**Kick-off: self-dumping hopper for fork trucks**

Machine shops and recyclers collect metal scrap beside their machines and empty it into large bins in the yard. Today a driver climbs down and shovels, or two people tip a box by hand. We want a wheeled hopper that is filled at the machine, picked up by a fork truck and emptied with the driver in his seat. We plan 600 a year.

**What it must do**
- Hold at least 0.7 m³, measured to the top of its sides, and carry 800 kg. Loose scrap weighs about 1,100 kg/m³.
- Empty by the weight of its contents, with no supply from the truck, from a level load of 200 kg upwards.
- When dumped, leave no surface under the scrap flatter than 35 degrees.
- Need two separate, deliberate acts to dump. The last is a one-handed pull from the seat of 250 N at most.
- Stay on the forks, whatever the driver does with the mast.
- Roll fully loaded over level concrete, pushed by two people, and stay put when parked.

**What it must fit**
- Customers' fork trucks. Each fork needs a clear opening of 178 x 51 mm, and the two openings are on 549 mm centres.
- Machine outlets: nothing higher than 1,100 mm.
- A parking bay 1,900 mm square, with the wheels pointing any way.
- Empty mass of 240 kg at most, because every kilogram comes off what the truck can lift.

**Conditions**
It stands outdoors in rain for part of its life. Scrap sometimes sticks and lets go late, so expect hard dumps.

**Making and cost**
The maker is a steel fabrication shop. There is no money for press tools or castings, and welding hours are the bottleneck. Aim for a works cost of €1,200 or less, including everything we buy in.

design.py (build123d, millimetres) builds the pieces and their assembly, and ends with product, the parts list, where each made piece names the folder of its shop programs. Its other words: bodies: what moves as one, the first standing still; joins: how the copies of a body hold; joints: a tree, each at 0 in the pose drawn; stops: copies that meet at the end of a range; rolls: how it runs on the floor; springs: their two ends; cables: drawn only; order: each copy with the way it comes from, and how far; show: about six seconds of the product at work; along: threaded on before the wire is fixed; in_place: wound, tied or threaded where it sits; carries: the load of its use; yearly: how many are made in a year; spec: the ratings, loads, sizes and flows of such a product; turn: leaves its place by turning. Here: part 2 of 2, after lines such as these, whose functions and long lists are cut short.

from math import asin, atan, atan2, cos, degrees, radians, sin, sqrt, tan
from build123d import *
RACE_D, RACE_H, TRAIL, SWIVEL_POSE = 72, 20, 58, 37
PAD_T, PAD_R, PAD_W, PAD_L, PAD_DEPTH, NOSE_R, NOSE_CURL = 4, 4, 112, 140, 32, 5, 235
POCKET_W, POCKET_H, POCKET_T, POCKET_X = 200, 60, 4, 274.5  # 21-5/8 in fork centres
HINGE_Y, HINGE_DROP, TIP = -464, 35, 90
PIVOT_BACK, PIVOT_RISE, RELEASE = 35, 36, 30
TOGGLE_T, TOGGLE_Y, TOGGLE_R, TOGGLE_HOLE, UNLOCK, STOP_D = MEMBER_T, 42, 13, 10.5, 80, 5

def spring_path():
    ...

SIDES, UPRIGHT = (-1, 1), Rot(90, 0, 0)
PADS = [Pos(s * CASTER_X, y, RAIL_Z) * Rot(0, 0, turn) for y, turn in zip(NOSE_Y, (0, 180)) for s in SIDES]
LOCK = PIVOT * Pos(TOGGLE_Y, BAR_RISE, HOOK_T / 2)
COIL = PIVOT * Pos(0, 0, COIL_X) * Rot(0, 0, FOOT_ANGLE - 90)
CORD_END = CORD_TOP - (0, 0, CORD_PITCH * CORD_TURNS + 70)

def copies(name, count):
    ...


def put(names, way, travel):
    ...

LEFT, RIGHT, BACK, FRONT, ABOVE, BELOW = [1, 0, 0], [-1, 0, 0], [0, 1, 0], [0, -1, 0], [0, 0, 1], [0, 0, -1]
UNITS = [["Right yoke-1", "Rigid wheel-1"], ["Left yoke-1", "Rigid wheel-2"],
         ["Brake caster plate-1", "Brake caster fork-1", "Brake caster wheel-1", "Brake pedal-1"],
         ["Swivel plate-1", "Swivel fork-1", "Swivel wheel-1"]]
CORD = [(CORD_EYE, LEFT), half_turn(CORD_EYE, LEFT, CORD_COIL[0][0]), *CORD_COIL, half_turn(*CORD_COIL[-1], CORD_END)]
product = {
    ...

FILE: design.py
    "stops": [
        {"joint": "tip", "at": 0, "between": ["Floor rib-1", "Rear member-1"]},
        {"joint": "tip", "at": TIP, "between": ["Striker-1", "Bumper-1"]},
        {"joint": "release", "at": 0, "between": ["Hook-1", "Latch roller-1"]},
        {"joint": "release", "at": RELEASE, "between": ["Hook-1", "Rear member-1"]},
        {"joint": "lock", "at": 0, "between": ["Toggle-1", "Toggle stop-1"]},
        {"joint": "lock", "at": UNLOCK, "between": ["Toggle-1", "Toggle stop-1"]},
    ],
    "springs": [{"copy": "Torsion spring-1", "from": ["base", (COIL * Pos(spring_path() @ 0)).position], "to": ["lever", (COIL * Pos(spring_path() @ 1)).position]}],

    "cables": [{"d": 5, "finish": "black rubber", "through": [  # coiled, coated wire rope, 3 m when drawn out; each end is a clamped loop
        *[["lever", at, way] for at, way in CORD], ["handle", CORD_END, BACK]]}],
    "order": [
        put(["Rear member-1"], ABOVE, 0), put(copies("Fork pocket", 2), FRONT, 120), put(copies("Pocket cap", 2), FRONT, 60), put(["Front member-1"], BELOW, 100),
        {"put": copies("Gusset", 4), "path": [[0, 60, 0], [0, 0, -100]]}, put(copies("Axle receiver", 4), ABOVE, 80),
        put(copies("Pin bracket", 2), ABOVE, 60), put(copies("Chain eye", 2) + copies("Chain peg", 2), BACK, 60),
        put(["Rail-1"], RIGHT, 60), put(["Rail-2"], LEFT, 60), put(copies("Side member", 2), ABOVE, 60), put(copies("Caster receiver", 4), BELOW, 80),
        put(copies("Bumper", 2), FRONT, 180), put(copies("Bumper washer", 4), FRONT, 160), put(copies("Bumper bolt", 4), FRONT, 180), put(copies("Bumper nut", 4), BACK, 60),
        {"group": "chute", "steps": [
            put(["Shell-1"], ABOVE, 0), put(["Floor beam-1"], BELOW, 80), put(["Right side-1"], RIGHT, 60), put(["Left side-1"], LEFT, 60),
            put(copies("Floor rib", 4), BELOW, 100), put(copies("Striker", 2), BELOW, 80), put(copies("Latch ear", 2), BACK, 80),
            put(["Latch roller-1"], BACK, 60), put(["Latch bar-1"], LEFT, 80), put(["Latch washer-1"], RIGHT, 30), put(["Latch cotter-1"], ABOVE, 30)]},
        {"group": "lever", "steps": [
            put(["Lever pin-1"], ABOVE, 0), put(["Hook-1"], RIGHT, 180), put(["Hand lever-1"], LEFT, 40), put(["Toggle stop-1"], LEFT, 30),
            put(["Lever washer-1"], RIGHT, 130)]},
        # The spring goes in slack, and its arm is wound behind the hook once the lever is in
        put(["Torsion spring-1"], ABOVE, 100), put(["@lever"], LEFT, 130), put(["Lever washer-2"], RIGHT, 30), put(["Lever cotter-1"], ABOVE, 50),
        {"put": ["@chute"], "path": [[0, -40, 0], [0, 0, 400]]}, put(copies("Thrust washer", 2), BELOW, 120),
        *[{"put": [pin], "path": [[-s * POCKET_X, 0, 0], [0, 0, -250]]} for pin, s in zip(copies("Hinge pin", 2), SIDES)],  # from between the pockets
        put(["Hinge washer-1", "Hinge washer-3"], RIGHT, 30), put(["Hinge washer-2", "Hinge washer-4"], LEFT, 30), put(copies("Hinge cotter", 4), BELOW, 50),
        put(["Toggle-1"], ABOVE, 100) | {"turn": {"at": LOCK.position, "axis": RIGHT, "angle": UNLOCK / 2}},
        put(["Wave washer-1"], LEFT, 40), put(["Toggle washer-1"], LEFT, 40), put(["Toggle bolt-1"], LEFT, 60), put(["Toggle nut-1"], RIGHT, 40),
        *[{"put": unit, "turn": {"at": (pad * Pos(0, 0, -PAD_T)).position, "axis": pad.x_axis.direction, "angle": -9},
           "path": [(Rot(pad.orientation) * Rot(-9, 0, 0) * Pos(0, 14)).position, [0, 0, -120]]} for unit, pad in zip(UNITS, PADS)],
        put(["Caster bolt-1", "Caster bolt-3"], RIGHT, 150), put(["Caster bolt-2", "Caster bolt-4"], LEFT, 150),
        put(["Caster nut-1", "Caster nut-3"], LEFT, 30), put(["Caster nut-2", "Caster nut-4"], RIGHT, 30),
        {"put": ["Safety chain-1"], "in_place": "threaded"}, put(["Cord handle-1"], BACK, 80),
    ],
    "rolls": {"along": FRONT, "wheels": [["right front", "Rigid wheel-1"], ["left front", "Rigid wheel-2"], ["right rear", "Brake caster wheel-1"], ["left rear", "Swivel wheel-1"]]},
    # There is no return spring: the driver lowers the chute's nose on the bin's edge, or it is pulled back by the hand holds, until the hook rides over the roller
    "show": [
        {"move": {"right swivel": SWIVEL_POSE}, "seconds": 0.3}, {"move": {"roll": 300}, "seconds": 1},
        {"move": {"lock": UNLOCK}, "seconds": 0.8}, {"move": {"release": RELEASE}, "seconds": 0.6}, {"move": {"tip": TIP}, "seconds": 1.8},
        {"move": {"tip": 0}, "seconds": 1.8}, {"move": {"release": 0}, "seconds": 0.4}, {"move": {"lock": 0}, "seconds": 0.6},
    ],
    "carries": [{"on": ["Shell-1"], "newtons": 8900}],
    "spec": {"size": [1510, None, 969], "grams": 208000, "use": "outdoor", "loads": [{"joint": "release", "newtons": 200}]},
}
